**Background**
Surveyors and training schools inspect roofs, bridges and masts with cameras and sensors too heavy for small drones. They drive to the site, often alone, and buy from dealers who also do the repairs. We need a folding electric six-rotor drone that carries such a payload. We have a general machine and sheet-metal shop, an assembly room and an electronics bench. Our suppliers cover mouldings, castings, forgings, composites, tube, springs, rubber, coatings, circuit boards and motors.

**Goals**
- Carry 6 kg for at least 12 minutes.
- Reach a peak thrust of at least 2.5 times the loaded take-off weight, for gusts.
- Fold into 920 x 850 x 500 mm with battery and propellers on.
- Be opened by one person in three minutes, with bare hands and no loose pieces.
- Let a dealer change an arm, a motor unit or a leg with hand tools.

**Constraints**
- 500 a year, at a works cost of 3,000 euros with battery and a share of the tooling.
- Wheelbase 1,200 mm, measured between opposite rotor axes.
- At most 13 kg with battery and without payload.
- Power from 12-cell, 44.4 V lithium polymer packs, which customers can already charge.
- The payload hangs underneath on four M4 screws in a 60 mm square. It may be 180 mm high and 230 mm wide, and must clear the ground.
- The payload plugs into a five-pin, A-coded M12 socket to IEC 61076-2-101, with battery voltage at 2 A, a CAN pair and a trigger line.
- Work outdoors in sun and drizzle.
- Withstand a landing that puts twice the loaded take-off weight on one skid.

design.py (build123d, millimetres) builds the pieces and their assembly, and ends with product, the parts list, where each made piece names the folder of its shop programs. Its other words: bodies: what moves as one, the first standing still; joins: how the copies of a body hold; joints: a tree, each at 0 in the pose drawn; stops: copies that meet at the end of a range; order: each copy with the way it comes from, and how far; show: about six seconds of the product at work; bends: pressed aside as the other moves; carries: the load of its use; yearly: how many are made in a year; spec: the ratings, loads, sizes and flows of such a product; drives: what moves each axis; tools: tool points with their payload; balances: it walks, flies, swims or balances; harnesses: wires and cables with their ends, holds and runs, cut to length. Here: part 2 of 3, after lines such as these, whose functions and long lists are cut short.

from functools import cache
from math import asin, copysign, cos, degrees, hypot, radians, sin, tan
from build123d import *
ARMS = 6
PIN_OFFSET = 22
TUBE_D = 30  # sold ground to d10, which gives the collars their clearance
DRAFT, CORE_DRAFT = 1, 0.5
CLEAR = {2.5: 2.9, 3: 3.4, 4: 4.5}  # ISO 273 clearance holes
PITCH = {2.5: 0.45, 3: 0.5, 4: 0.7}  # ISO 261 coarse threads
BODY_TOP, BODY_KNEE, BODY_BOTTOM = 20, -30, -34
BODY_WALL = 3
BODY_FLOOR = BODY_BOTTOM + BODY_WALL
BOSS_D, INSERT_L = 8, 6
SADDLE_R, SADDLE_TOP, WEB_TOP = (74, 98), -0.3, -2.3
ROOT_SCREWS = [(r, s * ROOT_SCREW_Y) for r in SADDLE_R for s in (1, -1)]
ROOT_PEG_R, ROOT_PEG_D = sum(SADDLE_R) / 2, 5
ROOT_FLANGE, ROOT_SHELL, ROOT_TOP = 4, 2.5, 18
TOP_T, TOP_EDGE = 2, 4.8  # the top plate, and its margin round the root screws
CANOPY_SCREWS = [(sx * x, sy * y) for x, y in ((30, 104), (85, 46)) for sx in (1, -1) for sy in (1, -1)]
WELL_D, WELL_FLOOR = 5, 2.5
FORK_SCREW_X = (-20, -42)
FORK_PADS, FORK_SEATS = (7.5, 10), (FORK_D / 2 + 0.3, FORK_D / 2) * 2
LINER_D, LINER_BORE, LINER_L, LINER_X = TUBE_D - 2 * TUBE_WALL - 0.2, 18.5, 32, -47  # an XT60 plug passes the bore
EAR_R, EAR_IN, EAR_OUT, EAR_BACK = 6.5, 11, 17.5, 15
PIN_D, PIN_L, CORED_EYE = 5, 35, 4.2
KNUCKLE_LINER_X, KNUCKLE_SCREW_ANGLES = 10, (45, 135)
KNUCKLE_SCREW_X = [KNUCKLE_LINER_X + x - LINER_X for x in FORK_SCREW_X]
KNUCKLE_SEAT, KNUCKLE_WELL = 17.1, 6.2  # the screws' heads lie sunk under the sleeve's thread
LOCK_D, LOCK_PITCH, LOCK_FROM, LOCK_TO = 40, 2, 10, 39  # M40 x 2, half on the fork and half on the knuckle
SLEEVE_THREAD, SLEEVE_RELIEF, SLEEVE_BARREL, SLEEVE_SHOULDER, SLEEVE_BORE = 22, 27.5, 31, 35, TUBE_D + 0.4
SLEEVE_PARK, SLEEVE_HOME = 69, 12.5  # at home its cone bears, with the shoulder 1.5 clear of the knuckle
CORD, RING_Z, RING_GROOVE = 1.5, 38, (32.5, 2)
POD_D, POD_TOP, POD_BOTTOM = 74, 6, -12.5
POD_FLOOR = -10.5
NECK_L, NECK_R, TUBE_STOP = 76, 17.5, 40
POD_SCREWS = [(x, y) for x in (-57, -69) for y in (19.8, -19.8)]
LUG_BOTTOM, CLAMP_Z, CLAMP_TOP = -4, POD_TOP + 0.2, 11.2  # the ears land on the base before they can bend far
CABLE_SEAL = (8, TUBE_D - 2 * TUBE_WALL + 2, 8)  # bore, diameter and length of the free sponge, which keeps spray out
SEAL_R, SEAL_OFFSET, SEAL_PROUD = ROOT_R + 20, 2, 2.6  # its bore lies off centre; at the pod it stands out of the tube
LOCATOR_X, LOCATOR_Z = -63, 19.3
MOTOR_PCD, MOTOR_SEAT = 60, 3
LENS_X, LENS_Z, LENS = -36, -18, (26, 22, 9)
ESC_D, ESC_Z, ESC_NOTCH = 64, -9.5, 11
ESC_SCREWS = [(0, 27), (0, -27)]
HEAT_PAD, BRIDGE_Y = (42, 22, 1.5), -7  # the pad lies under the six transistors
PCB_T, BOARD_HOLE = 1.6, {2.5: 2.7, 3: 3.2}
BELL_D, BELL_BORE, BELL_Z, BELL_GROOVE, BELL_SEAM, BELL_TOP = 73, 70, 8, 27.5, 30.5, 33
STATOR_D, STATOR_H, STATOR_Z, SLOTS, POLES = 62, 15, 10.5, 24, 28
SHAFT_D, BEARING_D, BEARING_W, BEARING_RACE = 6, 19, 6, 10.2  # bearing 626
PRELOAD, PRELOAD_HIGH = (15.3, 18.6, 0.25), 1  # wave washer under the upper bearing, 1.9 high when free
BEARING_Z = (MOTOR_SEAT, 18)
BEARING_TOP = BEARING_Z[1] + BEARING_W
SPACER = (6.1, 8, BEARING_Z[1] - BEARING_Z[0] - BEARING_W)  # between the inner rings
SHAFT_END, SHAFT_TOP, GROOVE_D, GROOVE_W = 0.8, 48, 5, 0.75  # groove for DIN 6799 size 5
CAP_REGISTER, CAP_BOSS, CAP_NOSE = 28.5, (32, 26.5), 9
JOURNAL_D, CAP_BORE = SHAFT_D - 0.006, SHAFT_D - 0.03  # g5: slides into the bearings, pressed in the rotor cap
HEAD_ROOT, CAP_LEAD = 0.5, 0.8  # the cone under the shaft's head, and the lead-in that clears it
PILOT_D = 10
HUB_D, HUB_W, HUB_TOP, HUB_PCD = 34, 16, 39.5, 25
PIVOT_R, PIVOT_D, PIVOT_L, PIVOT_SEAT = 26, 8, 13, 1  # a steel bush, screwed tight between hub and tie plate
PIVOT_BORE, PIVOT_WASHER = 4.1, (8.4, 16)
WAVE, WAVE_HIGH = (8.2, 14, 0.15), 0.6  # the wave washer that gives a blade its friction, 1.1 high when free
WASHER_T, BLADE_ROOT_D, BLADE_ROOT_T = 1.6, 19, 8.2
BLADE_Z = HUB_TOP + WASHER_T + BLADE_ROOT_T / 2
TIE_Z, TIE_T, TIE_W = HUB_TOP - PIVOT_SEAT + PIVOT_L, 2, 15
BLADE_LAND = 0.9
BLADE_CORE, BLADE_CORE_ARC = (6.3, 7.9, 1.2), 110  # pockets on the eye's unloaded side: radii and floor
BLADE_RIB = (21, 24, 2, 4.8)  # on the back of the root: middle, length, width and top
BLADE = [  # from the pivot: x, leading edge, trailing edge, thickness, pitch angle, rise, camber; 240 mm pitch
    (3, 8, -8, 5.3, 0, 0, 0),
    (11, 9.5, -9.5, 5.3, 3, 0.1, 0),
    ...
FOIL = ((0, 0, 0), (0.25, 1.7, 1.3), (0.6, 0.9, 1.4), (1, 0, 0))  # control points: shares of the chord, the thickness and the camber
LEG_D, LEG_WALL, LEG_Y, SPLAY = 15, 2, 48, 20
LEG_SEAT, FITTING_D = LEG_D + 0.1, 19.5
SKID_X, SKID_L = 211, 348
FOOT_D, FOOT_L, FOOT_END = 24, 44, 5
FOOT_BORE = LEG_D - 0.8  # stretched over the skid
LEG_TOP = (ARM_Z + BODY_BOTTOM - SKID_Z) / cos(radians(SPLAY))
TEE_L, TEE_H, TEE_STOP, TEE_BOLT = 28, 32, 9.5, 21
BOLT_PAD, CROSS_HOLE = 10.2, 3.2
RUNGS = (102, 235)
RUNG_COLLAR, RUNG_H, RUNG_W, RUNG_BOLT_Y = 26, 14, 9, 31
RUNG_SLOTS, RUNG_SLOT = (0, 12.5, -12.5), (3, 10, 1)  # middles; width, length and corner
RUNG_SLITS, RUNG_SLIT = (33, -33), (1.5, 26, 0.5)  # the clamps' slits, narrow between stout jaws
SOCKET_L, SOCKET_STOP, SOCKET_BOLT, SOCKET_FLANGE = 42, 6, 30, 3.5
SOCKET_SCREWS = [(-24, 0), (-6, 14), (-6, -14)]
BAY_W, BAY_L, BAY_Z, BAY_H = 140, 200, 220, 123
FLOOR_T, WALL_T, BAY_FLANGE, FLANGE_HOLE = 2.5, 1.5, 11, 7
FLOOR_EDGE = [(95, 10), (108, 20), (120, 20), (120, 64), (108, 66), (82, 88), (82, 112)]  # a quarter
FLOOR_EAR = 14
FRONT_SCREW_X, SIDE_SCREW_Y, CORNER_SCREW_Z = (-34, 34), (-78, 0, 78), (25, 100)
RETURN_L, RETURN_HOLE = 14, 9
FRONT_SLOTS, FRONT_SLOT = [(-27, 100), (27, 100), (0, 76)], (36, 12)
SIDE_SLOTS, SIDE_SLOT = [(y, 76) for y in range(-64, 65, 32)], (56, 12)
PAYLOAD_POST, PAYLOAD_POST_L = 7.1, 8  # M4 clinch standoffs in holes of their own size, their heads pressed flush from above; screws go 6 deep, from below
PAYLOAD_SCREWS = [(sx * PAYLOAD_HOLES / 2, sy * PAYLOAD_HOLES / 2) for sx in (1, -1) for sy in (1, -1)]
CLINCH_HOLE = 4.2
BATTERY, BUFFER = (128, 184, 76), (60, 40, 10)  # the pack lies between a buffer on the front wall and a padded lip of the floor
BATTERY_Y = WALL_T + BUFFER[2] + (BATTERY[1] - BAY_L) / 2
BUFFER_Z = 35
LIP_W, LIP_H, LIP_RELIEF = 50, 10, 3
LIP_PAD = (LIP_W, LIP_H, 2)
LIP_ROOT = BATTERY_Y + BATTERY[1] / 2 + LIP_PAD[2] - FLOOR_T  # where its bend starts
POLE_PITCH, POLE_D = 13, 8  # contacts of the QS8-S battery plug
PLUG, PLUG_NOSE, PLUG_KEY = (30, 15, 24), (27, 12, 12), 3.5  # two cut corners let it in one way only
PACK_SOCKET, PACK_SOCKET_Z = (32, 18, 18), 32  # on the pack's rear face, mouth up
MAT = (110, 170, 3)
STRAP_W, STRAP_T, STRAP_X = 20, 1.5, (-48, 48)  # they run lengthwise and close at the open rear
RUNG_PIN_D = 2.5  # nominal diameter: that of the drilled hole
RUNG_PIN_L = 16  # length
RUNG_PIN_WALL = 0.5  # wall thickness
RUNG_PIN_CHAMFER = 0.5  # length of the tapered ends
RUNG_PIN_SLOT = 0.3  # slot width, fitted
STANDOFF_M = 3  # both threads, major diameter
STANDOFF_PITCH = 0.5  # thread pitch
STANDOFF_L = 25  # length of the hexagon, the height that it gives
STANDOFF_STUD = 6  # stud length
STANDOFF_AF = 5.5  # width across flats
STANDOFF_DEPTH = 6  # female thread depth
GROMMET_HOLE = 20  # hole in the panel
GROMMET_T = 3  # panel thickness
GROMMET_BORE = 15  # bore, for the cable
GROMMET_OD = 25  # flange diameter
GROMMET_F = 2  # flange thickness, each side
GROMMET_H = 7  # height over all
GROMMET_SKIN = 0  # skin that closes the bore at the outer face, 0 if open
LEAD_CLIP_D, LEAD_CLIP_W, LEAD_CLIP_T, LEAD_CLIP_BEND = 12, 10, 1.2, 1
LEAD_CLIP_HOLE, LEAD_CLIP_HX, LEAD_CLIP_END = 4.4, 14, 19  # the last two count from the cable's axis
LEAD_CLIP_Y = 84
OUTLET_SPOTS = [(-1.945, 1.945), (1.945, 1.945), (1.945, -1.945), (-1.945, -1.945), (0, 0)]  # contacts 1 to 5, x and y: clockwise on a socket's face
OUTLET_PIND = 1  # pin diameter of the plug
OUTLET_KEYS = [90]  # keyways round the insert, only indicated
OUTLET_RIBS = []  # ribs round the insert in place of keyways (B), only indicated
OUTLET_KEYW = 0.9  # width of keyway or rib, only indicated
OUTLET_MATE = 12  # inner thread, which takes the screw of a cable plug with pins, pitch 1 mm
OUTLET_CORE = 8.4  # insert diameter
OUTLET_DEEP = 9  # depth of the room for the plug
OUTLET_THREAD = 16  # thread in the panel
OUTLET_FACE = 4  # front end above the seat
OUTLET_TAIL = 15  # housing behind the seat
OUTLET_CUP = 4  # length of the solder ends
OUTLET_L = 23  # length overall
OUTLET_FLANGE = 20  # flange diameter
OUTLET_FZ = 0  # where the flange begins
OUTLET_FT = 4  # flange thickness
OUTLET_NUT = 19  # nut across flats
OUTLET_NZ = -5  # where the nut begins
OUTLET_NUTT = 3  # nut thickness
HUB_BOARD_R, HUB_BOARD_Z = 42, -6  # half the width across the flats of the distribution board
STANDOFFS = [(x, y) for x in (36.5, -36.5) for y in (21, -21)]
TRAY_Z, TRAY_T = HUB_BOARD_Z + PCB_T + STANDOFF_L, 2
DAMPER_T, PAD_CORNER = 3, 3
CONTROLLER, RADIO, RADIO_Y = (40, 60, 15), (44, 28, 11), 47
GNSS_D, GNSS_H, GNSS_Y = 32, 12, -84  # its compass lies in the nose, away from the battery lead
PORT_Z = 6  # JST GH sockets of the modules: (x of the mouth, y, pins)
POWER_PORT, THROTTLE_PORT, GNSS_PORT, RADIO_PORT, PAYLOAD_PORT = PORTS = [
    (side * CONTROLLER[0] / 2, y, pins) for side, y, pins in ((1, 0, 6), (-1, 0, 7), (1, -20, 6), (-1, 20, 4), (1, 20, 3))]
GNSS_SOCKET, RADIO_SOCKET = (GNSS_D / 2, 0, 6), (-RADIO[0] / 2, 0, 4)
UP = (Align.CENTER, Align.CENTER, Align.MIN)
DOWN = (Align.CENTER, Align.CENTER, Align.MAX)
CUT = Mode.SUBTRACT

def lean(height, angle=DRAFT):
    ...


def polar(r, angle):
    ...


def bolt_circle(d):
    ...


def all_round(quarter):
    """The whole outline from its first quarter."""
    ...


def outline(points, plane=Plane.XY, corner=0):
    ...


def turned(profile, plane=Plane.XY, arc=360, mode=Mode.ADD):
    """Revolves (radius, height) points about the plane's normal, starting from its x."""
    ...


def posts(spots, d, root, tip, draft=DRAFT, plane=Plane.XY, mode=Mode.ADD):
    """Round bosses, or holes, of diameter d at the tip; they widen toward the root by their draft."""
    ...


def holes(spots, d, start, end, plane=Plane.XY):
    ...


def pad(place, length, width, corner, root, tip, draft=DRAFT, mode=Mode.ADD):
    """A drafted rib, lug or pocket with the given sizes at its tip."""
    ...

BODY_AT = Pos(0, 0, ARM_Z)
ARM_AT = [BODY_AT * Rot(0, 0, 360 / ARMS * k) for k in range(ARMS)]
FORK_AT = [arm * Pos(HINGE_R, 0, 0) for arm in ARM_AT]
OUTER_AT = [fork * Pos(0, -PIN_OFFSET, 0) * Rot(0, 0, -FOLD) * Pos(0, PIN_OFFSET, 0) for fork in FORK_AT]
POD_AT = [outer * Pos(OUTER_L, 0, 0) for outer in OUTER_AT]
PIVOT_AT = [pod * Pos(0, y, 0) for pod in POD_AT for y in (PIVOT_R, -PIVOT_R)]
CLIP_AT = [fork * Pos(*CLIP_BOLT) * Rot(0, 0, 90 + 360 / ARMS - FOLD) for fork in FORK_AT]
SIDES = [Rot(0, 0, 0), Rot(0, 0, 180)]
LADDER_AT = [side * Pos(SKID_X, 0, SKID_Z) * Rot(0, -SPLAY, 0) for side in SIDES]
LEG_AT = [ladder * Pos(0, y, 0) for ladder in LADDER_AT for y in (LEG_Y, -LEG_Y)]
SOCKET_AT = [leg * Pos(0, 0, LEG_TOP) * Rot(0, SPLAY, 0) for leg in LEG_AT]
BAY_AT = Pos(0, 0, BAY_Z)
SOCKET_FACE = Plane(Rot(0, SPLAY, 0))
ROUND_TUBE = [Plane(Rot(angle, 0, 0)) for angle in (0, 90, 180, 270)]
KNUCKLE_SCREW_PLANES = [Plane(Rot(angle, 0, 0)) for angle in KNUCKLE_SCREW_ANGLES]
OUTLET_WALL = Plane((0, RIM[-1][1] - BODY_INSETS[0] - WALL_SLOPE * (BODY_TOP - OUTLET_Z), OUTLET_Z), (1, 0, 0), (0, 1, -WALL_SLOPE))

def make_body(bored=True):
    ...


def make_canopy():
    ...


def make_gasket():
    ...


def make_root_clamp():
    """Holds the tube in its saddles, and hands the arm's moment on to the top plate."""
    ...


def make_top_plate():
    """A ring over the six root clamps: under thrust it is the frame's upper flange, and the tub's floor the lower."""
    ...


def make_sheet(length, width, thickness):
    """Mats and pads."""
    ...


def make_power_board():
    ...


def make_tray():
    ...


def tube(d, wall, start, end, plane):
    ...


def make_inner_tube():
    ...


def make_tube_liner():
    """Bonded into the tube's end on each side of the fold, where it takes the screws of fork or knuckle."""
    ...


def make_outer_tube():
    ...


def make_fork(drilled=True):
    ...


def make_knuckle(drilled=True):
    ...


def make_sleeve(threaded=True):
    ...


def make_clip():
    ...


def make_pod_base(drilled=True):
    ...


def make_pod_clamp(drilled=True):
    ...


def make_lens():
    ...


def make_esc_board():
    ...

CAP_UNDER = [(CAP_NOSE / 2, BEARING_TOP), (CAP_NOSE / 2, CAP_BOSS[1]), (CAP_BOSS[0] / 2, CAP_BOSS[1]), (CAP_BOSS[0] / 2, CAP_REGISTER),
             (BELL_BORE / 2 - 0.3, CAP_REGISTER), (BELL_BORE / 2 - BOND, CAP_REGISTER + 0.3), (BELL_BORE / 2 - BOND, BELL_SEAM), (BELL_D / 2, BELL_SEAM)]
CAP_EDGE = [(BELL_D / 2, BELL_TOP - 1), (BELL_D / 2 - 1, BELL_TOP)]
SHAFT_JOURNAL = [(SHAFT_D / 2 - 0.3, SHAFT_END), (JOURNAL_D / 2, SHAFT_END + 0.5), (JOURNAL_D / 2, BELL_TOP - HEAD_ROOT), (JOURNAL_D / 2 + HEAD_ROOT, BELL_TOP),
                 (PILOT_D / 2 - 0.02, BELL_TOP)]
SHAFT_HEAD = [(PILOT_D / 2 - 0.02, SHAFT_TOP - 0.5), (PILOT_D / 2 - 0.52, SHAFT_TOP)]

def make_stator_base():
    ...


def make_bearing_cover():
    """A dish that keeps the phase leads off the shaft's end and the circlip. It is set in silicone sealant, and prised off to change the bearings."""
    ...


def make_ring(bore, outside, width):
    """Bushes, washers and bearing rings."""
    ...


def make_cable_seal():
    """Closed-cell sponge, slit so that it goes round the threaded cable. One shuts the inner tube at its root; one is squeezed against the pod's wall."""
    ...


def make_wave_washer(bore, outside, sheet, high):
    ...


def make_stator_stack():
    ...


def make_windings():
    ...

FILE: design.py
def make_magnet_ring():
    with BuildPart() as ring:
        tube(BELL_BORE + 1, (BELL_BORE - STATOR_D) / 2, STATOR_Z, STATOR_Z + STATOR_H, Plane.XY)  # magnets, 0.5 air gap
        with PolarLocations(STATOR_D / 2, POLES):
            Box(12, 1.4, BELL_TOP, align=UP, mode=CUT)
        r = BELL_D / 2
        turned([(BELL_BORE / 2, BELL_Z), (r, BELL_Z), (r, BELL_SEAM - 0.5), (r - 0.5, BELL_SEAM), (BELL_BORE / 2, BELL_SEAM)])
        turned([(r - 0.3, BELL_GROOVE), (r + 0.2, BELL_GROOVE - 0.6), (r + 0.2, BELL_GROOVE + 0.6)], mode=CUT)
    return ring.part


def make_rotor_cap():
    with BuildPart() as cap:
        turned(CAP_UNDER + CAP_EDGE + [(CAP_BORE / 2 + CAP_LEAD, BELL_TOP), (CAP_BORE / 2, BELL_TOP - CAP_LEAD), (CAP_BORE / 2, BEARING_TOP)])
        holes(bolt_circle(HUB_PCD), 3, CAP_BOSS[1], BELL_TOP)
    return cap.part


def make_motor_shaft():
    top, bottom = BEARING_Z[0], BEARING_Z[0] - GROOVE_W
    with BuildPart() as shaft:  # its head takes the thrust and centres the hub
        turned([(0, SHAFT_END), *SHAFT_JOURNAL, *SHAFT_HEAD, (0, SHAFT_TOP)])
        turned([(GROOVE_D / 2, bottom), (SHAFT_D, bottom), (SHAFT_D, top), (GROOVE_D / 2, top)], mode=CUT)
    return shaft.part


# Propeller
PIVOTS = [(0, PIVOT_R), (0, -PIVOT_R)]


def hub_outline():
    with BuildSketch() as sketch:
        Circle(HUB_D / 2)
        SlotCenterToCenter(2 * PIVOT_R, HUB_W, rotation=90)
        fillet([v for v in sketch.vertices() if abs(hypot(v.X, v.Y) - HUB_D / 2) < 0.01 and abs(v.Y) > 1], 9)
    return sketch.sketch


def make_hub():
    height = HUB_TOP - BELL_TOP
    with BuildPart() as hub:
        extrude(hub_outline(), height)
        holes([(0, 0)], PILOT_D, 0, height)
        holes(bolt_circle(HUB_PCD), CLEAR[3], 0, height)
        holes(PIVOTS, 4, 0, height)
        holes(PIVOTS, PIVOT_D, height - PIVOT_SEAT, height)  # the bush's seat takes the blade's pull
    return hub.part


def make_tie_plate(pivot_hole=PIVOT_BORE):
    with BuildPart() as plate:
        with BuildSketch() as sketch:
            Rectangle(TIE_W - 3, 2 * PIVOT_R)
            with Locations(*PIVOTS, (0, 0)):
                Circle(TIE_W / 2)
            fillet([v for v in sketch.vertices() if abs(abs(v.X) - (TIE_W - 3) / 2) < 0.01], 4)
            with Locations((0, PIVOT_R / 2), (0, -PIVOT_R / 2)):
                SlotOverall(12, 4, rotation=90, mode=CUT)
            with Locations(*PIVOTS):
                Circle(pivot_hole / 2, mode=CUT)
        extrude(amount=TIE_T)
    return plate.part


def chord_point(row, y, above=0):
    """A point of a blade section, above its chord line."""
    return y, row[5] + y * tan(radians(row[4])) + above


def foil(row, side):
    """The control points of a section's back (1), face (-1) or mean line (0)."""
    _, lead, trail, thickness, _, _, camber = row
    return [chord_point(row, lead + (trail - lead) * along, camber * arch + side * (BLADE_LAND + (thickness - BLADE_LAND) * swell) / 2) for along, swell, arch in FOIL]


@cache
def make_blade_ccw():
    with BuildPart() as blade:
        for row in BLADE:
            back, face = foil(row, 1), foil(row, -1)
            with BuildSketch(Plane.YZ.offset(row[0])):
                with BuildLine():
                    Bezier(*back)
                    Bezier(*face)
                    Line(back[0], face[0])
                    Line(back[-1], face[-1])
                make_face()
        loft()
        r, half = BLADE_ROOT_D / 2, BLADE_ROOT_T / 2
        turned([(0, -half), (r - 0.1, -half), (r, 0), (r - 0.1, half), (0, half)], Plane.XY.rotated((0, 0, 180)))
        inner, outer, floor = BLADE_CORE
        for side in (1, -1):
            turned([(inner + 0.1, side * floor), (outer - 0.1, side * floor), (outer, side * half), (inner, side * half)], Plane.XY.rotated((0, 0, -BLADE_CORE_ARC / 2)), BLADE_CORE_ARC, CUT)
            posts([polar((inner + outer) / 2, end * BLADE_CORE_ARC / 2) for end in (1, -1)], outer - inner + 0.2, side * half, side * floor, 2, mode=CUT)
        middle, length, width, top = BLADE_RIB
        pad(Pos(middle, 0), length, width, 0.9, 2, top, 10)
        holes([(0, 0)], PIVOT_D + 0.2, -half, half)
    return blade.part


def make_blade_cw():
    with BuildPart() as blade:
        mirror(make_blade_ccw(), Plane.XZ)
    return blade.part


# Landing gear
def make_leg():
    with BuildPart() as leg:
        tube(LEG_D, LEG_WALL, TEE_STOP, LEG_TOP - SOCKET_STOP, Plane.XY)
        holes([(0, TEE_BOLT)], CROSS_HOLE, -LEG_D, LEG_D, Plane.YZ)
        holes([(0, LEG_TOP - SOCKET_BOLT)], CROSS_HOLE, -LEG_D, LEG_D, Plane.XZ)
        holes([(0, z) for z in RUNGS], RUNG_PIN_D, -LEG_D, LEG_D, Plane.XZ)  # on the neutral axis of landing loads
    return leg.part


def make_skid():
    with BuildPart() as skid:
        tube(LEG_D, LEG_WALL, -SKID_L / 2, SKID_L / 2, Plane.XZ)
        holes([(LEG_Y, 0), (-LEG_Y, 0)], CROSS_HOLE, -LEG_D, LEG_D, Plane.YZ)
    return skid.part


def leg_seat(floor, mouth, plane, mode=CUT):
    """A moulded seat for a 15 mm tube, with its lead-in."""
    r = LEG_SEAT / 2
    wide = r + lean(mouth - floor, CORE_DRAFT)
    turned([(0, floor), (r, floor), (wide, mouth - 0.6), (wide + 0.3, mouth), (0, mouth)], plane, mode=mode)


def make_tee(drilled=True):
    with BuildPart() as tee:
        posts([(0, 0)], FITTING_D, -TEE_L / 2, TEE_L / 2, 0, Plane.XZ)
        posts([(0, 0)], FITTING_D - 0.2, 0, TEE_H, 0)
        for tip in (BOLT_PAD, -BOLT_PAD):
            posts([(0, 0), (0, TEE_BOLT)], 7, 0, tip, 3, Plane.YZ)
        leg_seat(TEE_STOP, TEE_H, Plane.XY)
        for plane in (Plane.XZ, Plane.XZ.reverse()):
            leg_seat(0, TEE_L / 2, plane)
        if drilled:
            holes([(0, 0), (0, TEE_BOLT)], CROSS_HOLE, -BOLT_PAD, BOLT_PAD, Plane.YZ)
    return tee.part


def make_rung(drilled=True):
    with BuildPart() as rung:
        posts([(0, LEG_Y), (0, -LEG_Y)], FITTING_D - 0.5, 0, RUNG_COLLAR / 2)
        pad(Pos(), RUNG_W - 2 * lean(RUNG_H / 2), 2 * LEG_Y, 0, 0, RUNG_H / 2)
        for y in (LEG_Y, -LEG_Y):
            posts([(0, y)], LEG_D, RUNG_COLLAR / 2, 0, CORE_DRAFT, mode=CUT)
        for y in RUNG_SLOTS:
            pad(Pos(0, y), *RUNG_SLOT, RUNG_COLLAR / 2, 0, mode=CUT)
        for y in RUNG_SLITS:
            pad(Pos(0, y), *RUNG_SLIT, RUNG_COLLAR / 2, 0, mode=CUT)
        mirror(about=Plane.XY)
        if drilled:
            holes([(RUNG_BOLT_Y, 0), (-RUNG_BOLT_Y, 0)], CLEAR[3], -RUNG_W, RUNG_W, Plane.YZ)
            for side in (1, -1):
                holes([(0, 0)], RUNG_PIN_D, side * LEG_Y, side * (LEG_Y + FITTING_D), Plane.XZ)
    return rung.part


def make_leg_socket(drilled=True):
    """Its z runs up the leg; the flange lies level under the tub."""
    flange = [(-31, -4), (-9, -20), (3, -19), (13, -7), (13, 7), (3, 19), (-9, 20), (-31, 4)]
    under = [(0.99 * x + lean(SOCKET_FLANGE, SPLAY), 0.99 * y) for x, y in flange]
    with BuildPart() as socket:
        posts([(0, 0)], FITTING_D, 5, -SOCKET_L, 0.6)
        pad(Pos(), 7, 2 * BOLT_PAD - 0.1, 0, 5, -SOCKET_BOLT - 5, 0.6)
        split(bisect_by=SOCKET_FACE, keep=Keep.BOTTOM)
        loft([outline(flange, SOCKET_FACE, 4), outline(under, SOCKET_FACE.offset(-SOCKET_FLANGE), 4)], ruled=True)
        leg_seat(SOCKET_STOP, SOCKET_L, Plane.YX)
        posts([(0, 0)], LEG_D - 3, -SOCKET_STOP, 5, mode=CUT)
        if drilled:
            holes([(0, -SOCKET_BOLT)], CROSS_HOLE, -FITTING_D, FITTING_D, Plane.XZ)
            holes(SOCKET_SCREWS, CLEAR[3], 0, -SOCKET_FLANGE, SOCKET_FACE)
    return socket.part


def make_skid_cap():
    r = FOOT_D / 2
    with BuildPart() as cap:  # the skid's end is at z = 0
        turned([(FOOT_BORE / 2, 0), (FOOT_BORE / 2, FOOT_END - FOOT_L), (9.5, FOOT_END - FOOT_L), (r, -14), (r, FOOT_END), (0, FOOT_END), (0, 0)])
        fillet(cap.edges().group_by(Axis.Z)[-1], 4)
        for z in (-3, -12):
            turned([(r - 0.8, z), (r + 0.2, z - 1), (r + 0.2, z + 1)], mode=CUT)
    return cap.part


# Battery bay
def bent_flange(plane, thickness, angle, length, width):
    """A bend of one thickness inner radius and its flange. The flat ends at the plane's origin, running along x; it bends toward y."""
    with BuildSketch(plane) as section:
        with BuildLine():
            outer = CenterArc((0, 2 * thickness), 2 * thickness, -90, angle)
            inner = CenterArc((0, 2 * thickness), thickness, -90, angle)
            run = Vector(*polar(length, angle))
            Polyline(outer @ 1, outer @ 1 + run, inner @ 1 + run, inner @ 1)
            Line(inner @ 0, outer @ 0)
        make_face()
    extrude(section.sketch, width / 2, both=True)


EAR_BEND = 90 + SPLAY
EAR_HOLE = (BAY_AT.inverse() * LADDER_AT[0] * Pos(-RUNG_W / 2, 0, RUNGS[1])).position  # on the upper rung's inner face
EAR_RISE = (EAR_HOLE.Z - FLOOR_T - 2 * FLOOR_T * sin(radians(SPLAY))) / cos(radians(SPLAY))  # from the bend to the hole
EAR_ROOT = EAR_HOLE.X + EAR_RISE * sin(radians(SPLAY)) - 2 * FLOOR_T * cos(radians(SPLAY))  # where the bend starts
FLOOR_SCREWS = [(x, -BAY_L / 2 - FLANGE_HOLE) for x in FRONT_SCREW_X] + [(s * (BAY_W / 2 + FLANGE_HOLE), y) for s in (1, -1) for y in SIDE_SCREW_Y]
FRONT_FLAT = BAY_W - 6 * WALL_T
FRONT_FOOT, RETURN_H, RETURN_Z = FRONT_FLAT - 30, BAY_H - 20, BAY_H / 2 + 5


def floor_face():
    with BuildSketch() as face:
        add(outline(all_round(FLOOR_EDGE), corner=3))
        with Locations((0, RUNG_BOLT_Y), (0, -RUNG_BOLT_Y)):
            Rectangle(2 * EAR_ROOT, FLOOR_EAR)
        with Locations(*FLOOR_SCREWS):
            Circle(CLINCH_HOLE / 2, mode=CUT)
        with Locations(*PAYLOAD_SCREWS):
            Circle(PAYLOAD_POST / 2, mode=CUT)
        with Locations(*[(0, y) for y in (-60, 0, 60)]):
            SlotOverall(90, 16, mode=CUT)
        with Locations(*[(x, BATTERY_Y + s * (BATTERY[1] + STRAP_T) / 2) for s in (1, -1) for x in STRAP_X]):
            SlotOverall(STRAP_W + 5, 4, mode=CUT)
        with Locations((0, LIP_ROOT)):
            Rectangle(LIP_W + 2 * LIP_RELIEF, BAY_L, align=(Align.CENTER, Align.MIN), mode=CUT)
            with GridLocations(LIP_W + LIP_RELIEF, 1, 2, 1):
                Circle(LIP_RELIEF / 2, mode=CUT)
    return face.sketch


def make_bay_floor():
    with BuildPart() as floor:
        extrude(floor_face(), -FLOOR_T)
        for side in SIDES:
            for y in (RUNG_BOLT_Y, -RUNG_BOLT_Y):
                bent_flange(Plane(side * Pos(EAR_ROOT, y, -FLOOR_T) * Plane.XZ.location), FLOOR_T, EAR_BEND, EAR_RISE + FLOOR_EAR / 2, FLOOR_EAR)
                holes([(0, y)], CLINCH_HOLE, 1, -FLOOR_T - 1, Plane(side * Pos(EAR_HOLE) * Rot(0, 90 - SPLAY, 0)))
        bent_flange(Plane(Pos(0, LIP_ROOT, -FLOOR_T) * Plane.YZ.location), FLOOR_T, 90, LIP_H, LIP_W)
    return floor.part


def front_face():
    with BuildSketch() as face:
        with Locations((0, 2 * WALL_T)):
            Rectangle(FRONT_FLAT, BAY_H - 2 * WALL_T, align=(Align.CENTER, Align.MIN))
        with Locations(*FRONT_SLOTS):
            SlotOverall(*FRONT_SLOT, mode=CUT)
    return face.sketch


def side_face():
    with BuildSketch() as face:
        with Locations((0, 2 * WALL_T)):
            Rectangle(BAY_L, BAY_H - 2 * WALL_T, align=(Align.CENTER, Align.MIN))
        fillet(face.vertices().group_by(Axis.Y)[-1], 3)
        with Locations(*SIDE_SLOTS):
            SlotOverall(*SIDE_SLOT, rotation=90, mode=CUT)
        with Locations(*[(s * (BAY_L / 2 - RETURN_HOLE), z) for s in (1, -1) for z in CORNER_SCREW_Z]):
            Circle(CLEAR[3] / 2, mode=CUT)
    return face.sketch


def bay_wall(face, foot, screws):
    """An upright wall with its outer face on y = 0, and a foot bent outward."""
    extrude(Plane.XZ * face, -WALL_T)
    bent_flange(Plane((0, WALL_T, 2 * WALL_T), (0, 0, -1), (-1, 0, 0)), WALL_T, 90, BAY_FLANGE - WALL_T, foot)
    holes([(x, -FLANGE_HOLE) for x in screws], CLEAR[3], 0, WALL_T)


def make_bay_front():
    with BuildPart() as front:
        bay_wall(front_face(), FRONT_FOOT, FRONT_SCREW_X)
        for s in (1, -1):
            bent_flange(Plane((s * FRONT_FLAT / 2, 0, RETURN_Z), (s, 0, 0), (0, 0, s)), WALL_T, 90, RETURN_L - 2 * WALL_T, RETURN_H)
        holes([(RETURN_HOLE, z) for z in CORNER_SCREW_Z], CLINCH_HOLE, -BAY_W, BAY_W, Plane.YZ)
    return front.part


def make_bay_side():
    with BuildPart() as side:
        bay_wall(side_face(), BAY_L, SIDE_SCREW_Y)
    return side.part


# Bought units
def sockets(*ports):
    for x, y, pins in ports:  # JST GH
        pad(Plane.YZ.location * Pos(y, PORT_Z), 1.25 * pins + 1.6, 4.5, 0, x, x - copysign(3.2, x), 0, CUT)


def make_case(size, *ports):
    with BuildPart() as case:
        Box(*size, align=UP)
        fillet(case.edges().filter_by(Axis.Z), PAD_CORNER)
        chamfer(case.edges().group_by(Axis.Z)[-1], 1)
        sockets(*ports)
    return case.part


PACK_MOUTH = Plane((0, (BATTERY[1] + PACK_SOCKET[1]) / 2, PACK_SOCKET_Z))
PLUG_POLES = [(s * POLE_PITCH / 2, 0) for s in (1, -1)]


def plug_nose(plane, play=0, mode=Mode.ADD):
    x, y = PLUG_NOSE[0] / 2 + play, PLUG_NOSE[1] / 2 + play
    corners = [(-x, y), (-x, -y), (x - PLUG_KEY, -y), (x, PLUG_KEY - y), (x, y - PLUG_KEY), (x - PLUG_KEY, y)]
    extrude(outline(corners, plane), PLUG_NOSE[2], dir=(0, 0, -1), mode=mode)


def make_battery():
    with BuildPart() as battery:
        Box(*BATTERY, align=UP)
        fillet(battery.edges(), 4)
        with Locations(PACK_MOUTH):
            Box(*PACK_SOCKET, align=DOWN)
        plug_nose(PACK_MOUTH, 0.15, CUT)
        posts(PLUG_POLES, POLE_D, -PLUG_NOSE[2], -2, 0, PACK_MOUTH)
    return battery.part


def make_battery_plug():
    with BuildPart() as plug:
        pad(Pos(), *PLUG[:2], PAD_CORNER, 0, PLUG[2], 0)
        plug_nose(Plane.XY)
        holes(PLUG_POLES, POLE_D, -PLUG_NOSE[2], 0)
    return plug.part


def make_strap():
    height = FLOOR_T + MAT[2] + BATTERY[2]
    with BuildPart() as strap:
        with BuildSketch(Plane.YZ), Locations((0, height / 2 - FLOOR_T)):
            RectangleRounded(BATTERY[1] + 2 * STRAP_T, height + 2 * STRAP_T, 1 + STRAP_T)
            RectangleRounded(BATTERY[1], height, 1, mode=CUT)
        extrude(amount=STRAP_W / 2, both=True)
    return strap.part


def make_lead_clip():
    r, bend = (LEAD_CLIP_D + LEAD_CLIP_T) / 2, LEAD_CLIP_BEND + LEAD_CLIP_T / 2  # to the middle of the band
    loop_z, leg_z = r + LEAD_CLIP_T / 2, 1.5 * LEAD_CLIP_T + 0.2
    fall = degrees(asin((loop_z - leg_z - bend) / (r + bend)))
    bend_x = polar(r + bend, fall)[0]
    with BuildPart() as band:
        with BuildLine(Plane.XZ) as path:
            Line((LEAD_CLIP_END, LEAD_CLIP_T / 2), (0, LEAD_CLIP_T / 2))
            CenterArc((0, loop_z), r, -90, -270 - fall)
            CenterArc((bend_x, leg_z + bend), bend, 180 - fall, 90 + fall)
            Line((bend_x, leg_z), (LEAD_CLIP_END, leg_z))
        with BuildSketch(Plane((LEAD_CLIP_END, 0, LEAD_CLIP_T / 2), (0, 1, 0), (-1, 0, 0))):
            Rectangle(LEAD_CLIP_W, LEAD_CLIP_T)
        sweep(path=path.line)
        holes([(LEAD_CLIP_HX, 0)], LEAD_CLIP_HOLE, 0, LEAD_CLIP_D)
    return band.part


def make_outlet_shell():
    with BuildPart() as shell:
        with Locations((0, 0, -OUTLET_TAIL)):
            Cylinder(OUTLET_THREAD / 2, OUTLET_TAIL + OUTLET_FACE, align=(Align.CENTER, Align.CENTER, Align.MIN))
        with Locations((0, 0, OUTLET_FZ)):
            Cylinder(OUTLET_FLANGE / 2, OUTLET_FT, align=(Align.CENTER, Align.CENTER, Align.MIN))
        chamfer(shell.faces().sort_by(Axis.Z)[-1].edges(), 0.4)
        Cylinder(OUTLET_MATE / 2, 3 * OUTLET_L, mode=Mode.SUBTRACT)
    return shell.part


def make_outlet_insert():
    with BuildPart() as insert:
        with Locations((0, 0, -OUTLET_TAIL)):
            Cylinder(OUTLET_MATE / 2 - 0.03, OUTLET_TAIL + OUTLET_FACE - OUTLET_DEEP, align=(Align.CENTER, Align.CENTER, Align.MIN))
            Cylinder(OUTLET_CORE / 2, OUTLET_TAIL + OUTLET_FACE - 0.5, align=(Align.CENTER, Align.CENTER, Align.MIN))
        for turn in OUTLET_KEYS:  # keyways of the coding
            with Locations(Location((0, 0, OUTLET_FACE), (0, 0, turn)) * Location((OUTLET_CORE / 2, 0, 0))):
                Box(0.7, OUTLET_KEYW, 2 * OUTLET_DEEP, mode=Mode.SUBTRACT)
        for turn in OUTLET_RIBS:  # coding B has a rib instead, so that no A plug enters
            with Locations(Location((0, 0, OUTLET_FACE - 0.5 - OUTLET_DEEP / 2), (0, 0, turn)) * Location((OUTLET_CORE / 2, 0, 0))):
                Box(1.2, OUTLET_KEYW, OUTLET_DEEP)
        with Locations(*OUTLET_SPOTS):
            Cylinder(OUTLET_PIND / 2 + 0.23, 3 * OUTLET_L, mode=Mode.SUBTRACT)
    return insert.part


def make_outlet_contacts():
    with BuildPart() as contacts:
        with BuildSketch(Plane.XY.offset(-OUTLET_TAIL - OUTLET_CUP)):
            with Locations(*OUTLET_SPOTS):
                Circle(OUTLET_PIND / 2 + 0.2)
        extrude(amount=OUTLET_L - 0.8)
        for z, depth in ((OUTLET_FACE - 0.8, -OUTLET_DEEP), (-OUTLET_TAIL - OUTLET_CUP, OUTLET_CUP - 0.8)):  # for the plug's pins, and for the solder
            with BuildSketch(Plane.XY.offset(z)):
                with Locations(*OUTLET_SPOTS):
                    Circle(OUTLET_PIND / 2 + 0.02)
            extrude(amount=depth, mode=Mode.SUBTRACT)
    return contacts.part


def make_outlet_nut():
    with BuildPart() as nut:
        with BuildSketch(Plane.XY.offset(OUTLET_NZ)):
            RegularPolygon(OUTLET_NUT / 2, 6, major_radius=False)
            Circle(OUTLET_THREAD / 2 + 0.04, mode=Mode.SUBTRACT)
        extrude(amount=OUTLET_NUTT)
    return nut.part


def make_gnss():
    with BuildPart() as gnss:
        Cylinder(GNSS_D / 2, GNSS_H, align=UP)
        fillet(gnss.edges().sort_by(Axis.Z)[-1], 4)
        sockets(GNSS_SOCKET)
    return gnss.part


def make_grommet():
    with BuildPart() as grommet:
        with Locations((0, 0, GROMMET_F / 2), (0, 0, -GROMMET_T - GROMMET_F / 2)):
            Cylinder(GROMMET_OD / 2, GROMMET_F)
        fillet(grommet.edges(), 0.4 * GROMMET_F)
        with Locations((0, 0, -GROMMET_T / 2)):
            Cylinder(GROMMET_HOLE / 2, GROMMET_T)  # the groove that the panel sits in
        with Locations((0, 0, GROMMET_F - GROMMET_SKIN)):
            Cylinder(GROMMET_BORE / 2, GROMMET_H - GROMMET_SKIN, align=(Align.CENTER, Align.CENTER, Align.MAX), mode=Mode.SUBTRACT)
        rims = grommet.edges().filter_by(GeomType.CIRCLE).filter_by(lambda e: abs(e.radius - GROMMET_BORE / 2) < 0.01).sort_by(Axis.Z)
        fillet(rims[:1] if GROMMET_SKIN else rims, 0.2 * GROMMET_F)
    return grommet.part


# Standard parts
def hexagon(across, start, end, mode=Mode.ADD):
    with BuildSketch(Plane.XY.offset(start)) as sketch:
        RegularPolygon(across / 2, 6, major_radius=False)
    extrude(sketch.sketch, end - start, mode=mode)


@cache
def make_cap_screw(d, length):  # ISO 4762
    head, key = {2.5: (4.5, 2), 3: (5.5, 2.5)}[d]
    with BuildPart() as screw:
        turned([(0, -length), (d / 2 - 0.3, -length), (d / 2, 0.3 - length), (d / 2, 0), (head / 2, 0), (head / 2, d - 0.3), (head / 2 - 0.3, d), (0, d)])
        hexagon(key, d / 2, d, CUT)
    return screw.part


@cache
def make_button_screw(d, length):  # ISO 7380
    head, height, key = {3: (5.7, 1.65, 2), 4: (7.6, 2.2, 2.5)}[d]
    flat, brim = 0.42 * d, 0.3
    centre = (flat ** 2 + height ** 2 - (head / 2) ** 2 - brim ** 2) / (2 * (height - brim))  # of the spherical dome
    with BuildPart() as screw:
        with BuildSketch(Plane.XZ):
            with BuildLine():
                side = Polyline((flat, height), (0, height), (0, -length), (d / 2 - 0.3, -length), (d / 2, 0.3 - length), (d / 2, 0), (head / 2, 0), (head / 2, brim))
                RadiusArc(side @ 1, side @ 0, -hypot(flat, height - centre))
            make_face()
        revolve(axis=Axis.Z)
        hexagon(key, 0.4, height, CUT)
    return screw.part


@cache
def make_shoulder_screw(d, length, thread):
    with BuildPart() as screw:
        r = d / 2 - 0.02
        turned([(0, -length - thread), (1.6, -length - thread), (2, 0.4 - length - thread), (2, -length), (r, -length), (r, 0), (4.5, 0), (4.5, 2.2), (3.7, 3), (0, 3)])
        hexagon(3, 0.8, 3, CUT)
    return screw.part


@cache
def make_locknut(d):  # ISO 10511
    across, flats, height = {3: (5.5, 2.4, 4), 4: (7, 3.2, 5)}[d]
    with BuildPart() as nut:
        hexagon(across, 0, flats)
        posts([(0, 0)], 0.8 * across, flats, height, 14)
        holes([(0, 0)], d, 0, height)
    return nut.part


@cache
def make_insert(d):
    with BuildPart() as insert:
        tube(d + 1, 0.5, -INSERT_L, 0, Plane.XY)
    return insert.part


def make_clinch_nut():
    with BuildPart() as nut:
        turned([(1.5, -0.9), (CLINCH_HOLE / 2, -0.9), (CLINCH_HOLE / 2, 0), (3.15, 0), (3.15, 1.5), (1.5, 1.5)])
    return nut.part


def make_standoff():
    up, down = (Align.CENTER, Align.CENTER, Align.MIN), (Align.CENTER, Align.CENTER, Align.MAX)
    with BuildPart() as standoff:
        Cylinder(0.59 * STANDOFF_AF, STANDOFF_L, align=up)
        chamfer(standoff.edges().filter_by(GeomType.CIRCLE), 0.08 * STANDOFF_AF)  # turned ends, which cut the hexagon's corners
        with BuildSketch():
            RegularPolygon(STANDOFF_AF / 2, 6, major_radius=False, rotation=30)
        extrude(amount=STANDOFF_L, mode=Mode.INTERSECT)
        with Locations((0, 0, STANDOFF_L)):
            Cylinder(STANDOFF_M / 2, STANDOFF_DEPTH, align=down, mode=Mode.SUBTRACT)  # female thread, at its major diameter
        Cylinder(STANDOFF_M / 2 - 0.65 * STANDOFF_PITCH, 1.5 * STANDOFF_PITCH, align=down)  # undercut
        with Locations((0, 0, -1.5 * STANDOFF_PITCH)):
            Cylinder(STANDOFF_M / 2, STANDOFF_STUD - 1.5 * STANDOFF_PITCH, align=down)  # stud
        chamfer(standoff.edges().group_by(Axis.Z)[0], 0.6 * STANDOFF_PITCH)
    return standoff.part


def make_rung_pin():
    """Hands the weight of battery and payload from the rung to the leg."""
    with BuildPart() as pin:
        with Locations((0, 0, -RUNG_PIN_L / 2)):
            Cylinder(RUNG_PIN_D / 2, RUNG_PIN_L)
            chamfer(pin.edges().filter_by(GeomType.CIRCLE), RUNG_PIN_CHAMFER, 0.5 * RUNG_PIN_WALL)
            Cylinder(RUNG_PIN_D / 2 - RUNG_PIN_WALL, RUNG_PIN_L, mode=CUT)
        with Locations((0, -RUNG_PIN_D / 2, -RUNG_PIN_L / 2)):
            Box(RUNG_PIN_SLOT, RUNG_PIN_D, RUNG_PIN_L, mode=CUT)
    return pin.part


def make_circlip():  # DIN 6799
    with BuildPart() as clip:
        with BuildSketch():
            Circle(5.5)
            Circle(GROOVE_D / 2, mode=CUT)
            Polygon((0, -1.8), (6, -3), (6, 3), (0, 1.8), align=None, mode=CUT)
        extrude(amount=0.7)
    return clip.part


def make_o_ring():
    with BuildPart() as ring:
        Torus((TUBE_D + CORD) / 2, CORD / 2)
    return ring.part


def at(places, spots, z, flip=False):
    """Every spot in every place, at height z; flipped, a screw points up."""
    return [place * Pos(x, y, z) * Rot(180 * flip, 0, 0) for place in places for x, y in spots]


CENTRE = [(0, 0)]
ALONG_X, ALONG_Y = Plane.YZ.location, Plane.ZX.location
SLEEVE_AT = [outer * Pos(SLEEVE_PARK, 0, 0) * ALONG_X for outer in OUTER_AT]
TEE_BOLT_AT = [leg * Pos(0, 0, z) * ALONG_X for leg in LEG_AT for z in (0, TEE_BOLT)]

SOCKET_BOLT_AT = [leg * Pos(0, 0, LEG_TOP - SOCKET_BOLT) * Rot(0, 0, 180 * k) * ALONG_Y for k, leg in enumerate(LEG_AT)]
RUNG_BOLT_AT = [ladder * Pos(0, y, z) * ALONG_X for z in RUNGS for ladder in LADDER_AT for y in (RUNG_BOLT_Y, -RUNG_BOLT_Y)]
RUNG_PIN_AT = [ladder * side * Pos(0, 0, z) * Plane.XZ.location for ladder in LADDER_AT for side in SIDES[::-1] for z in RUNGS]
CORNER_AT = [BAY_AT * Pos(0, RETURN_HOLE - BAY_L / 2, z) * side * ALONG_X for side in SIDES for z in CORNER_SCREW_Z]
FORK_SCREW_AT = [fork * plane.location * Pos(x, 0, seat) for fork in FORK_AT for plane, seat in zip(ROUND_TUBE, FORK_SEATS) for x in FORK_SCREW_X]
KNUCKLE_SCREW_AT = at([outer * plane.location for outer in OUTER_AT for plane in KNUCKLE_SCREW_PLANES], [(x, 0) for x in KNUCKLE_SCREW_X], KNUCKLE_SEAT)
LINER_AT = [fork * Pos(LINER_X, 0) for fork in FORK_AT] + [outer * Pos(KNUCKLE_LINER_X, 0) * KNUCKLE_SCREW_PLANES[0].location for outer in OUTER_AT]
SEAL_AT = [pod * Pos(SEAL_PROUD - TUBE_STOP - CABLE_SEAL[2], 0) * ALONG_X for pod in POD_AT] + [arm * Pos(SEAL_R, 0) * ALONG_X for arm in ARM_AT]
LEAD_CLIP_AT = BODY_AT * Pos(0, LEAD_CLIP_Y, BODY_BOTTOM) * Rot(180, 0, 0)
OUTLET_AT = BODY_AT * OUTLET_WALL.location
GNSS_AT = BODY_AT * Pos(0, GNSS_Y, ROOT_TOP + TOP_T)
BATTERY_AT = BAY_AT * Pos(0, BATTERY_Y, MAT[2])
PLUG_AT = BATTERY_AT * PACK_MOUTH.location
DECK_AT = BODY_AT * Pos(0, 0, TRAY_Z + TRAY_T)

if __name__ == "__main__":
    root_clamp, inner_tube, liner, outer_tube = make_root_clamp(), make_inner_tube(), make_tube_liner(), make_outer_tube()
    fork, knuckle, sleeve, o_ring, clip, cable_seal = make_fork(), make_knuckle(), make_sleeve(), make_o_ring(), make_clip(), make_cable_seal()
    pod_base, pod_clamp, lens, esc, heat_pad = make_pod_base(), make_pod_clamp(), make_lens(), make_esc_board(), make_sheet(*HEAT_PAD)
    stator_base, bearing_cover, stack, windings = make_stator_base(), make_bearing_cover(), make_stator_stack(), make_windings()
    magnet_ring, rotor_cap, shaft, circlip = make_magnet_ring(), make_rotor_cap(), make_motor_shaft(), make_circlip()
    inner_ring, outer_ring = make_ring(SHAFT_D, BEARING_RACE, BEARING_W), make_ring(BEARING_RACE + 0.1, BEARING_D, BEARING_W)
    hub, tie_plate, blade_ccw, blade_cw, washer = make_hub(), make_tie_plate(), make_blade_ccw(), make_blade_cw(), make_ring(*PIVOT_WASHER, WASHER_T)
    bush, wave_washer, preload_washer = make_ring(PIVOT_BORE, PIVOT_D - 0.04, PIVOT_L), make_wave_washer(*WAVE, WAVE_HIGH), make_wave_washer(*PRELOAD, PRELOAD_HIGH)
    spacer, payload_post = make_ring(*SPACER), make_ring(4, PAYLOAD_POST, PAYLOAD_POST_L)
    leg, skid, tee, rung, leg_socket, skid_cap = make_leg(), make_skid(), make_tee(), make_rung(), make_leg_socket(), make_skid_cap()
    bay_side, strap, clinch_nut, standoff, rung_pin = make_bay_side(), make_strap(), make_clinch_nut(), make_standoff(), make_rung_pin()
    assembly = Compound(children=[
        BODY_AT * make_body(),  # Body-1
        BODY_AT * make_canopy(),  # Canopy-1
        BODY_AT * Pos(0, 0, BODY_TOP) * make_gasket(),  # Canopy gasket-1
        BODY_AT * Pos(0, 0, BODY_FLOOR) * make_grommet(),  # Grommet-1
        LEAD_CLIP_AT * make_lead_clip(),  # Lead clip-1
        LEAD_CLIP_AT * Pos(LEAD_CLIP_HX, 0, 2 * LEAD_CLIP_T + 0.2) * make_button_screw(4, 10),  # Lead clip screw-1
        BODY_AT * Pos(LEAD_CLIP_HX, LEAD_CLIP_Y, BODY_BOTTOM + INSERT_L + 2) * make_insert(4),  # Lead clip insert-1
        OUTLET_AT * make_outlet_shell(),  # Payload socket-1
        OUTLET_AT * make_outlet_insert(),  # Payload socket insert-1
        OUTLET_AT * make_outlet_contacts(),  # Payload socket contacts-1
        OUTLET_AT * Pos(0, 0, -OUTLET_NZ - OUTLET_NUTT - BODY_WALL - 0.02) * make_outlet_nut(),  # Payload socket nut-1
        *[p * make_insert(2.5) for p in at([BODY_AT], CANOPY_SCREWS, SADDLE_TOP)],  # Canopy insert
        *[p * make_cap_screw(2.5, 8) for p in at([BODY_AT], CANOPY_SCREWS, SADDLE_TOP + WELL_FLOOR)],  # Canopy screw
        *[p * make_insert(3) for p in at(ARM_AT, ROOT_SCREWS, SADDLE_TOP) + at(SOCKET_AT, SOCKET_SCREWS, INSERT_L + 2) + at([BODY_AT], STANDOFFS, HUB_BOARD_Z)],  # Insert
        BODY_AT * Pos(0, 0, HUB_BOARD_Z) * make_power_board(),  # Power board-1
        *[p * standoff for p in at([BODY_AT], STANDOFFS, HUB_BOARD_Z + PCB_T)],  # Standoff
        BODY_AT * Pos(0, 0, TRAY_Z) * make_tray(),  # Avionics tray-1
        *[p * make_button_screw(3, 6) for p in at([DECK_AT], STANDOFFS, 0)],  # Tray screw
        DECK_AT * make_sheet(*CONTROLLER[:2], DAMPER_T),  # Damping pad-1
        DECK_AT * Pos(0, 0, DAMPER_T) * make_case(CONTROLLER, *PORTS),  # Flight controller-1
        DECK_AT * Pos(0, RADIO_Y) * make_case(RADIO, RADIO_SOCKET),  # Radio link-1
        GNSS_AT * make_gnss(),  # Satellite receiver-1
        *[p * inner_tube for p in ARM_AT],  # Inner tube
        *[p * Pos(ROOT_PEG_R, 0) * root_clamp for p in ARM_AT],  # Root clamp
        BODY_AT * Pos(0, 0, ROOT_TOP) * make_top_plate(),  # Top plate-1
        *[p * make_cap_screw(3, 25) for p in at(ARM_AT, ROOT_SCREWS, ROOT_TOP + TOP_T)],  # Root screw
        *[p * liner for p in LINER_AT],  # Tube liner
        *[p * fork for p in FORK_AT],  # Hinge fork
        *[p * make_button_screw(3, 8) for p in FORK_SCREW_AT],  # Fork screw
        *[p * make_shoulder_screw(PIN_D, PIN_L, 6) for p in at(FORK_AT, [(0, -PIN_OFFSET)], EAR_OUT)],  # Hinge pin
        *[p * make_locknut(4) for p in at(FORK_AT, [(0, -PIN_OFFSET)], -EAR_OUT, True)],  # Hinge nut
        *[p * Rot(90, 0, 0) * clip for p in CLIP_AT],  # Stowage clip
        *[p * make_button_screw(4, 45) for p in at(CLIP_AT, CENTRE, EAR_OUT)],  # Clip bolt
        *[p * make_locknut(4) for p in at(CLIP_AT, CENTRE, -EAR_OUT, True)],  # Clip nut
        *[p * knuckle for p in OUTER_AT],  # Hinge knuckle
        *[p * make_button_screw(3, 8) for p in KNUCKLE_SCREW_AT],  # Knuckle screw
        *[p * outer_tube for p in OUTER_AT],  # Outer tube
        *[p * sleeve for p in SLEEVE_AT],  # Lock sleeve
        *[p * Pos(0, 0, RING_Z) * o_ring for p in SLEEVE_AT],  # Sleeve O-ring
        *[p * cable_seal for p in SEAL_AT],  # Cable seal
        *[p * pod_base for p in POD_AT],  # Pod base
        *[p * pod_clamp for p in POD_AT],  # Pod clamp
        *[p * make_cap_screw(3, 12) for p in at(POD_AT, POD_SCREWS, CLAMP_TOP)],  # Pod screw
        *[p * make_button_screw(3, 6) for p in at(POD_AT, [(LOCATOR_X, 0)], LOCATOR_Z)],  # Locating screw
        *[p * Pos(LENS_X, 0, LENS_Z) * lens for p in POD_AT],  # Lamp lens
        *[p * Pos(0, BRIDGE_Y, POD_FLOOR) * heat_pad for p in POD_AT],  # Thermal pad
        *[p * Pos(0, 0, ESC_Z) * esc for p in POD_AT],  # Speed controller
        *[p * make_cap_screw(2.5, 8) for p in at(POD_AT, ESC_SCREWS, ESC_Z + PCB_T)],  # Board screw
        *[p * stator_base for p in POD_AT],  # Stator base
        *[p * make_button_screw(3, 20) for p in at(POD_AT, bolt_circle(MOTOR_PCD), POD_BOTTOM, True)],  # Motor screw
        *[p * Pos(0, 0, z) * outer_ring for p in POD_AT for z in BEARING_Z],  # Bearing outer ring
        *[p * Pos(0, 0, z) * inner_ring for p in POD_AT for z in BEARING_Z],  # Bearing inner ring
        *[p * Pos(0, 0, BEARING_Z[0] + BEARING_W) * spacer for p in POD_AT],  # Bearing spacer
        *[p * Pos(0, 0, BEARING_Z[1] - PRELOAD_HIGH) * preload_washer for p in POD_AT],  # Preload washer
        *[p * Pos(0, 0, STATOR_Z) * stack for p in POD_AT],  # Stator stack
        *[p * Pos(0, 0, STATOR_Z) * windings for p in POD_AT],  # Stator windings
        *[p * magnet_ring for p in POD_AT],  # Magnet ring
        *[p * rotor_cap for p in POD_AT],  # Rotor cap
        *[p * shaft for p in POD_AT],  # Motor shaft
        *[p * Pos(0, 0, BEARING_Z[0] - GROOVE_W) * circlip for p in POD_AT],  # Circlip
        *[p * bearing_cover for p in POD_AT],  # Bearing cover
        *[p * Pos(0, 0, BELL_TOP) * hub for p in POD_AT],  # Propeller hub
        *[p * make_cap_screw(3, 12) for p in at(POD_AT, bolt_circle(HUB_PCD), HUB_TOP)],  # Hub screw
        *[p * Pos(0, 0, HUB_TOP - PIVOT_SEAT) * bush for p in PIVOT_AT],  # Pivot bush
        *[p * Pos(0, 0, z) * washer for p in PIVOT_AT for z in (HUB_TOP, BLADE_Z + BLADE_ROOT_T / 2)],  # Blade washer
        *[p * Pos(0, 0, BLADE_Z + BLADE_ROOT_T / 2 + WASHER_T) * wave_washer for p in PIVOT_AT],  # Blade wave washer
        *[p * Rot(0, 0, 180) * blade_ccw for p in at(POD_AT[0::2], PIVOTS, BLADE_Z)],  # Blade CCW
        *[p * Rot(0, 0, 180) * blade_cw for p in at(POD_AT[1::2], PIVOTS, BLADE_Z)],  # Blade CW
        *[p * Pos(0, 0, TIE_Z) * tie_plate for p in POD_AT],  # Tie plate
        *[p * Pos(0, 0, TIE_Z + TIE_T) * make_button_screw(4, 20) for p in PIVOT_AT],  # Blade bolt
        *[p * Pos(0, 0, LEG_TOP) * leg_socket for p in LEG_AT],  # Leg socket
        *[p * make_cap_screw(3, 12) for p in at(SOCKET_AT, SOCKET_SCREWS, -SOCKET_FLANGE, True)],  # Socket screw
        *[p * leg for p in LEG_AT],  # Leg
        *[p * tee for p in LEG_AT],  # Skid tee
        *[p * skid for p in LADDER_AT],  # Skid
        *[p * side * Pos(0, SKID_L / 2) * ALONG_Y * skid_cap for p in LADDER_AT for side in SIDES],  # Skid cap
        *[p * make_button_screw(3, 25) for p in at(TEE_BOLT_AT + SOCKET_BOLT_AT, CENTRE, BOLT_PAD)],  # Cross bolt
        *[p * make_locknut(3) for p in at(TEE_BOLT_AT + SOCKET_BOLT_AT, CENTRE, -BOLT_PAD, True)],  # Cross nut
        *[p * Pos(0, 0, z) * rung for z in RUNGS for p in LADDER_AT],  # Rung
        *[p * rung_pin for p in at(RUNG_PIN_AT, CENTRE, LEG_Y + FITTING_D / 2 - 0.3)],  # Rung pin
        *[p * make_button_screw(3, 14) for p in at(RUNG_BOLT_AT, CENTRE, RUNG_W / 2)],  # Rung bolt
        *[p * make_locknut(3) for p in at(RUNG_BOLT_AT[:4], CENTRE, -RUNG_W / 2, True)],  # Rung nut
        BAY_AT * make_bay_floor(),  # Bay floor-1
        BAY_AT * Pos(0, -BAY_L / 2) * make_bay_front(),  # Bay front-1
        *[BAY_AT * side * Rot(0, 0, 90) * Pos(0, -BAY_W / 2) * bay_side for side in SIDES],  # Bay side
        *[p * clinch_nut for p in at(RUNG_BOLT_AT[4:], CENTRE, -RUNG_W / 2 - FLOOR_T, True) + at([BAY_AT], FLOOR_SCREWS, -FLOOR_T, True)],  # Floor nut
        *[p * clinch_nut for p in at(CORNER_AT, CENTRE, BAY_W / 2 - 2 * WALL_T, True)],  # Corner nut
        *[p * make_button_screw(3, 6) for p in at(CORNER_AT, CENTRE, BAY_W / 2) + at([BAY_AT], FLOOR_SCREWS, WALL_T)],  # Bay screw
        *[p * payload_post for p in at([BAY_AT], PAYLOAD_SCREWS, 0, True)],  # Payload standoff
        BAY_AT * Pos(0, BATTERY_Y) * make_sheet(*MAT),  # Battery mat-1
        BAY_AT * Pos(0, WALL_T - BAY_L / 2, BUFFER_Z) * Rot(-90, 0, 0) * make_sheet(*BUFFER),  # Battery buffer-1
        BAY_AT * Pos(0, LIP_ROOT + FLOOR_T, FLOOR_T + LIP_H / 2) * Rot(90, 0, 0) * make_sheet(*LIP_PAD),  # Lip pad-1
        BATTERY_AT * make_battery(),  # Battery-1
        PLUG_AT * make_battery_plug(),  # Battery plug-1
        *[BAY_AT * Pos(x, BATTERY_Y) * strap for x in STRAP_X],  # Battery strap
    ])


def point(place, x=0, y=0, z=0):
    return [round(v, 3) for v in (place * Pos(x, y, z)).position]


def way(place, x=0, y=0, z=0):
    return [round(v, 6) for v in (place * Pos(x, y, z)).position - place.position]


def copies(name, each, n=1):
    """The copies of a piece that belong to arm, pod or side number n."""
    return [f"{name}-{(n - 1) * each + k + 1}" for k in range(each)]


def every(joint, value):
    return {joint.format(n): value for n in range(1, ARMS + 1)}


def put(names, direction, travel):
    return {"put": [names] if isinstance(names, str) else names, "from": direction, "travel": travel}


def made(folder, material, finish, **more):
    return {"folder": folder, "material": material, "finish": finish, **more}


def thread(male, d, start, end, pitch=None):
    return {"male": male, "d": d, "pitch": pitch or PITCH[d], "from": start, "to": end}


ABOVE, BELOW = [0, 0, 1], [0, 0, -1]
NYLON, BLACK, PAINTED, ANODISED = "PA6-GF30", "#353537 plastic", "#2e2e30 paint", "#2e2e30 anodised"
LAMINATE, CARBON = "phenolic laminate", "#414143 plastic"
MOTOR = "frameless outrunner motor 6215, 180 KV, 24N28P, 48 V, 60 A peak"
OUTLET = "circular connector M12 A, 5 pins, panel, front mount, 60 V, 4 A"
LOCK_THREAD = [thread(True, LOCK_D, [LOCK_TO, 0, 0], [LOCK_FROM, 0, 0], LOCK_PITCH)]
# Tightening: on metal, M3 at 0.8 N m and M4 at 2 N m; every screw that clamps plastic or goes into an insert at 0.3 N m, beyond a locknut's drag.
# Screws that have no locknut go in with medium threadlocker; the canopy's go in dry, since threadlocker cracks ASA.
STANDARD = {
    "ISO4762 M2.5x8": ["Canopy screw", "Board screw"], "ISO4762 M3x12": ["Pod screw", "Hub screw", "Socket screw"], "ISO4762 M3x25": ["Root screw"],
    "ISO7380 M3x6": ["Bay screw", "Tray screw", "Locating screw"], "ISO7380 M3x8": ["Fork screw", "Knuckle screw"], "ISO7380 M3x14": ["Rung bolt"],
    "ISO7380 M3x20": ["Motor screw"], "ISO7380 M3x25": ["Cross bolt"], "ISO7380 M4x10": ["Lead clip screw"], "ISO7380 M4x20": ["Blade bolt"],
    "ISO7380 M4x45": ["Clip bolt"], "STANDOFF M4x8": ["Payload standoff"],
    "ISO10511 M3": ["Cross nut", "Rung nut"], "ISO10511 M4": ["Hinge nut", "Clip nut"], "CLINCH M3": ["Floor nut", "Corner nut"], "DIN6799 5": ["Circlip"],
}
pieces = {
    "Body": made("body", NYLON, BLACK),
    "Canopy": made("canopy", "ASA", "#f02a2a plastic"),
    "Canopy gasket": made("canopy_gasket", "foam", "black foam"),
    "Power board": made("power_board", "FR4", "green plastic"),
    "Avionics tray": made("avionics_tray", LAMINATE, CARBON),
    "Damping pad": made("damping_pad", "foam", "grey foam"),
    "Inner tube": made("inner_tube", LAMINATE, CARBON),
    "Tube liner": made("tube_liner", "aluminium 6061-T6", ANODISED),
    "Outer tube": made("outer_tube", LAMINATE, CARBON),
    "Root clamp": made("root_clamp", NYLON, BLACK),
    "Top plate": made("top_plate", "aluminium 6061-T6", ANODISED),
    "Hinge fork": made("hinge_fork", NYLON, BLACK, threads=LOCK_THREAD),
    "Hinge knuckle": made("hinge_knuckle", NYLON, BLACK, threads=LOCK_THREAD),
    "Lock sleeve": made("lock_sleeve", NYLON, BLACK, threads=[thread(False, LOCK_D, [0, 0, 0], [0, 0, SLEEVE_THREAD], LOCK_PITCH)]),
    "Stowage clip": made("stowage_clip", "TPU", "#29292b plastic"),  # Shore 74D: lets the tube go at about 30 N
    "Cable seal": made("cable_seal", "foam", "black foam"),
    "Pod base": made("pod_base", "aluminium A380", PAINTED),
    "Pod clamp": made("pod_clamp", "aluminium A380", PAINTED),
    "Lamp lens": made("lamp_lens", "PC", "clear"),
    "Thermal pad": made("thermal_pad", "silicone", "grey rubber"),  # ceramic-filled, 3 W/m K
    "Speed controller": made("speed_controller", "FR4", "green plastic"),
    "Stator base": made("stator_base", "aluminium 6061-T6", ANODISED),
    "Bearing cover": made("bearing_cover", NYLON, BLACK),
    "Rotor cap": made("rotor_cap", "aluminium 6061-T6", ANODISED),
    "Motor shaft": made("motor_shaft", "stainless steel 420", "stainless steel"),
    "Propeller hub": made("propeller_hub", "aluminium 6061-T6", ANODISED),
    "Tie plate": made("tie_plate", "aluminium 6061-T6", ANODISED),
    "Blade CCW": made("blade_ccw", NYLON, "#555557 plastic"),
    "Blade CW": made("blade_cw", NYLON, "#555557 plastic"),
    "Leg socket": made("leg_socket", NYLON, BLACK),
    "Leg": made("leg", LAMINATE, CARBON),
    "Skid": made("skid", "aluminium 6061-T6", ANODISED),  # a landing on one end would break laminate
    "Skid tee": made("skid_tee", NYLON, BLACK),
    "Rung": made("rung", NYLON, BLACK),
    "Skid cap": made("skid_cap", "rubber EPDM", "black rubber"),
    "Bay floor": made("bay_floor", "aluminium 5052-H32", ANODISED),
    "Bay front": made("bay_front", "aluminium 5052-H32", ANODISED),
    "Bay side": made("bay_side", "aluminium 5052-H32", ANODISED),
    "Battery mat": made("battery_mat", "rubber EPDM", "black rubber"),
    "Battery buffer": made("battery_buffer", "rubber EPDM", "black rubber"),
    "Lip pad": made("lip_pad", "rubber EPDM", "black rubber"),
    "Stator stack": {"bought": MOTOR, "material": "laminated silicon steel", "finish": "steel", "grams": 150},
    "Stator windings": {"bought": MOTOR, "material": "copper", "finish": "copper", "grams": 80},
    "Magnet ring": {"bought": MOTOR, "material": "steel ring with neodymium magnets", "finish": PAINTED, "grams": 125},
    "Bearing outer ring": {"bought": "BEARING 626"},  # 626-2RS, sealed
    "Bearing inner ring": {"bought": "BEARING 626"},
    "Battery": {"bought": "lithium polymer battery pack 12S 44.4 V 16 Ah 25C, with 200 A slow fuse, protection board, thermistor and polarised QS8-S socket", "material": "lithium polymer", "finish": "#232325 plastic", "grams": 3900},
    "Battery plug": {"bought": "polarised anti-spark plug QS8-S, 8 mm contacts, 500 V, 110 A, 300 A peak", "material": "PA6", "finish": "black plastic", "grams": 28},
    "Battery strap": {"bought": "hook-and-loop battery strap 20 x 700", "material": "fabric", "finish": "#232325 fabric", "grams": 12},
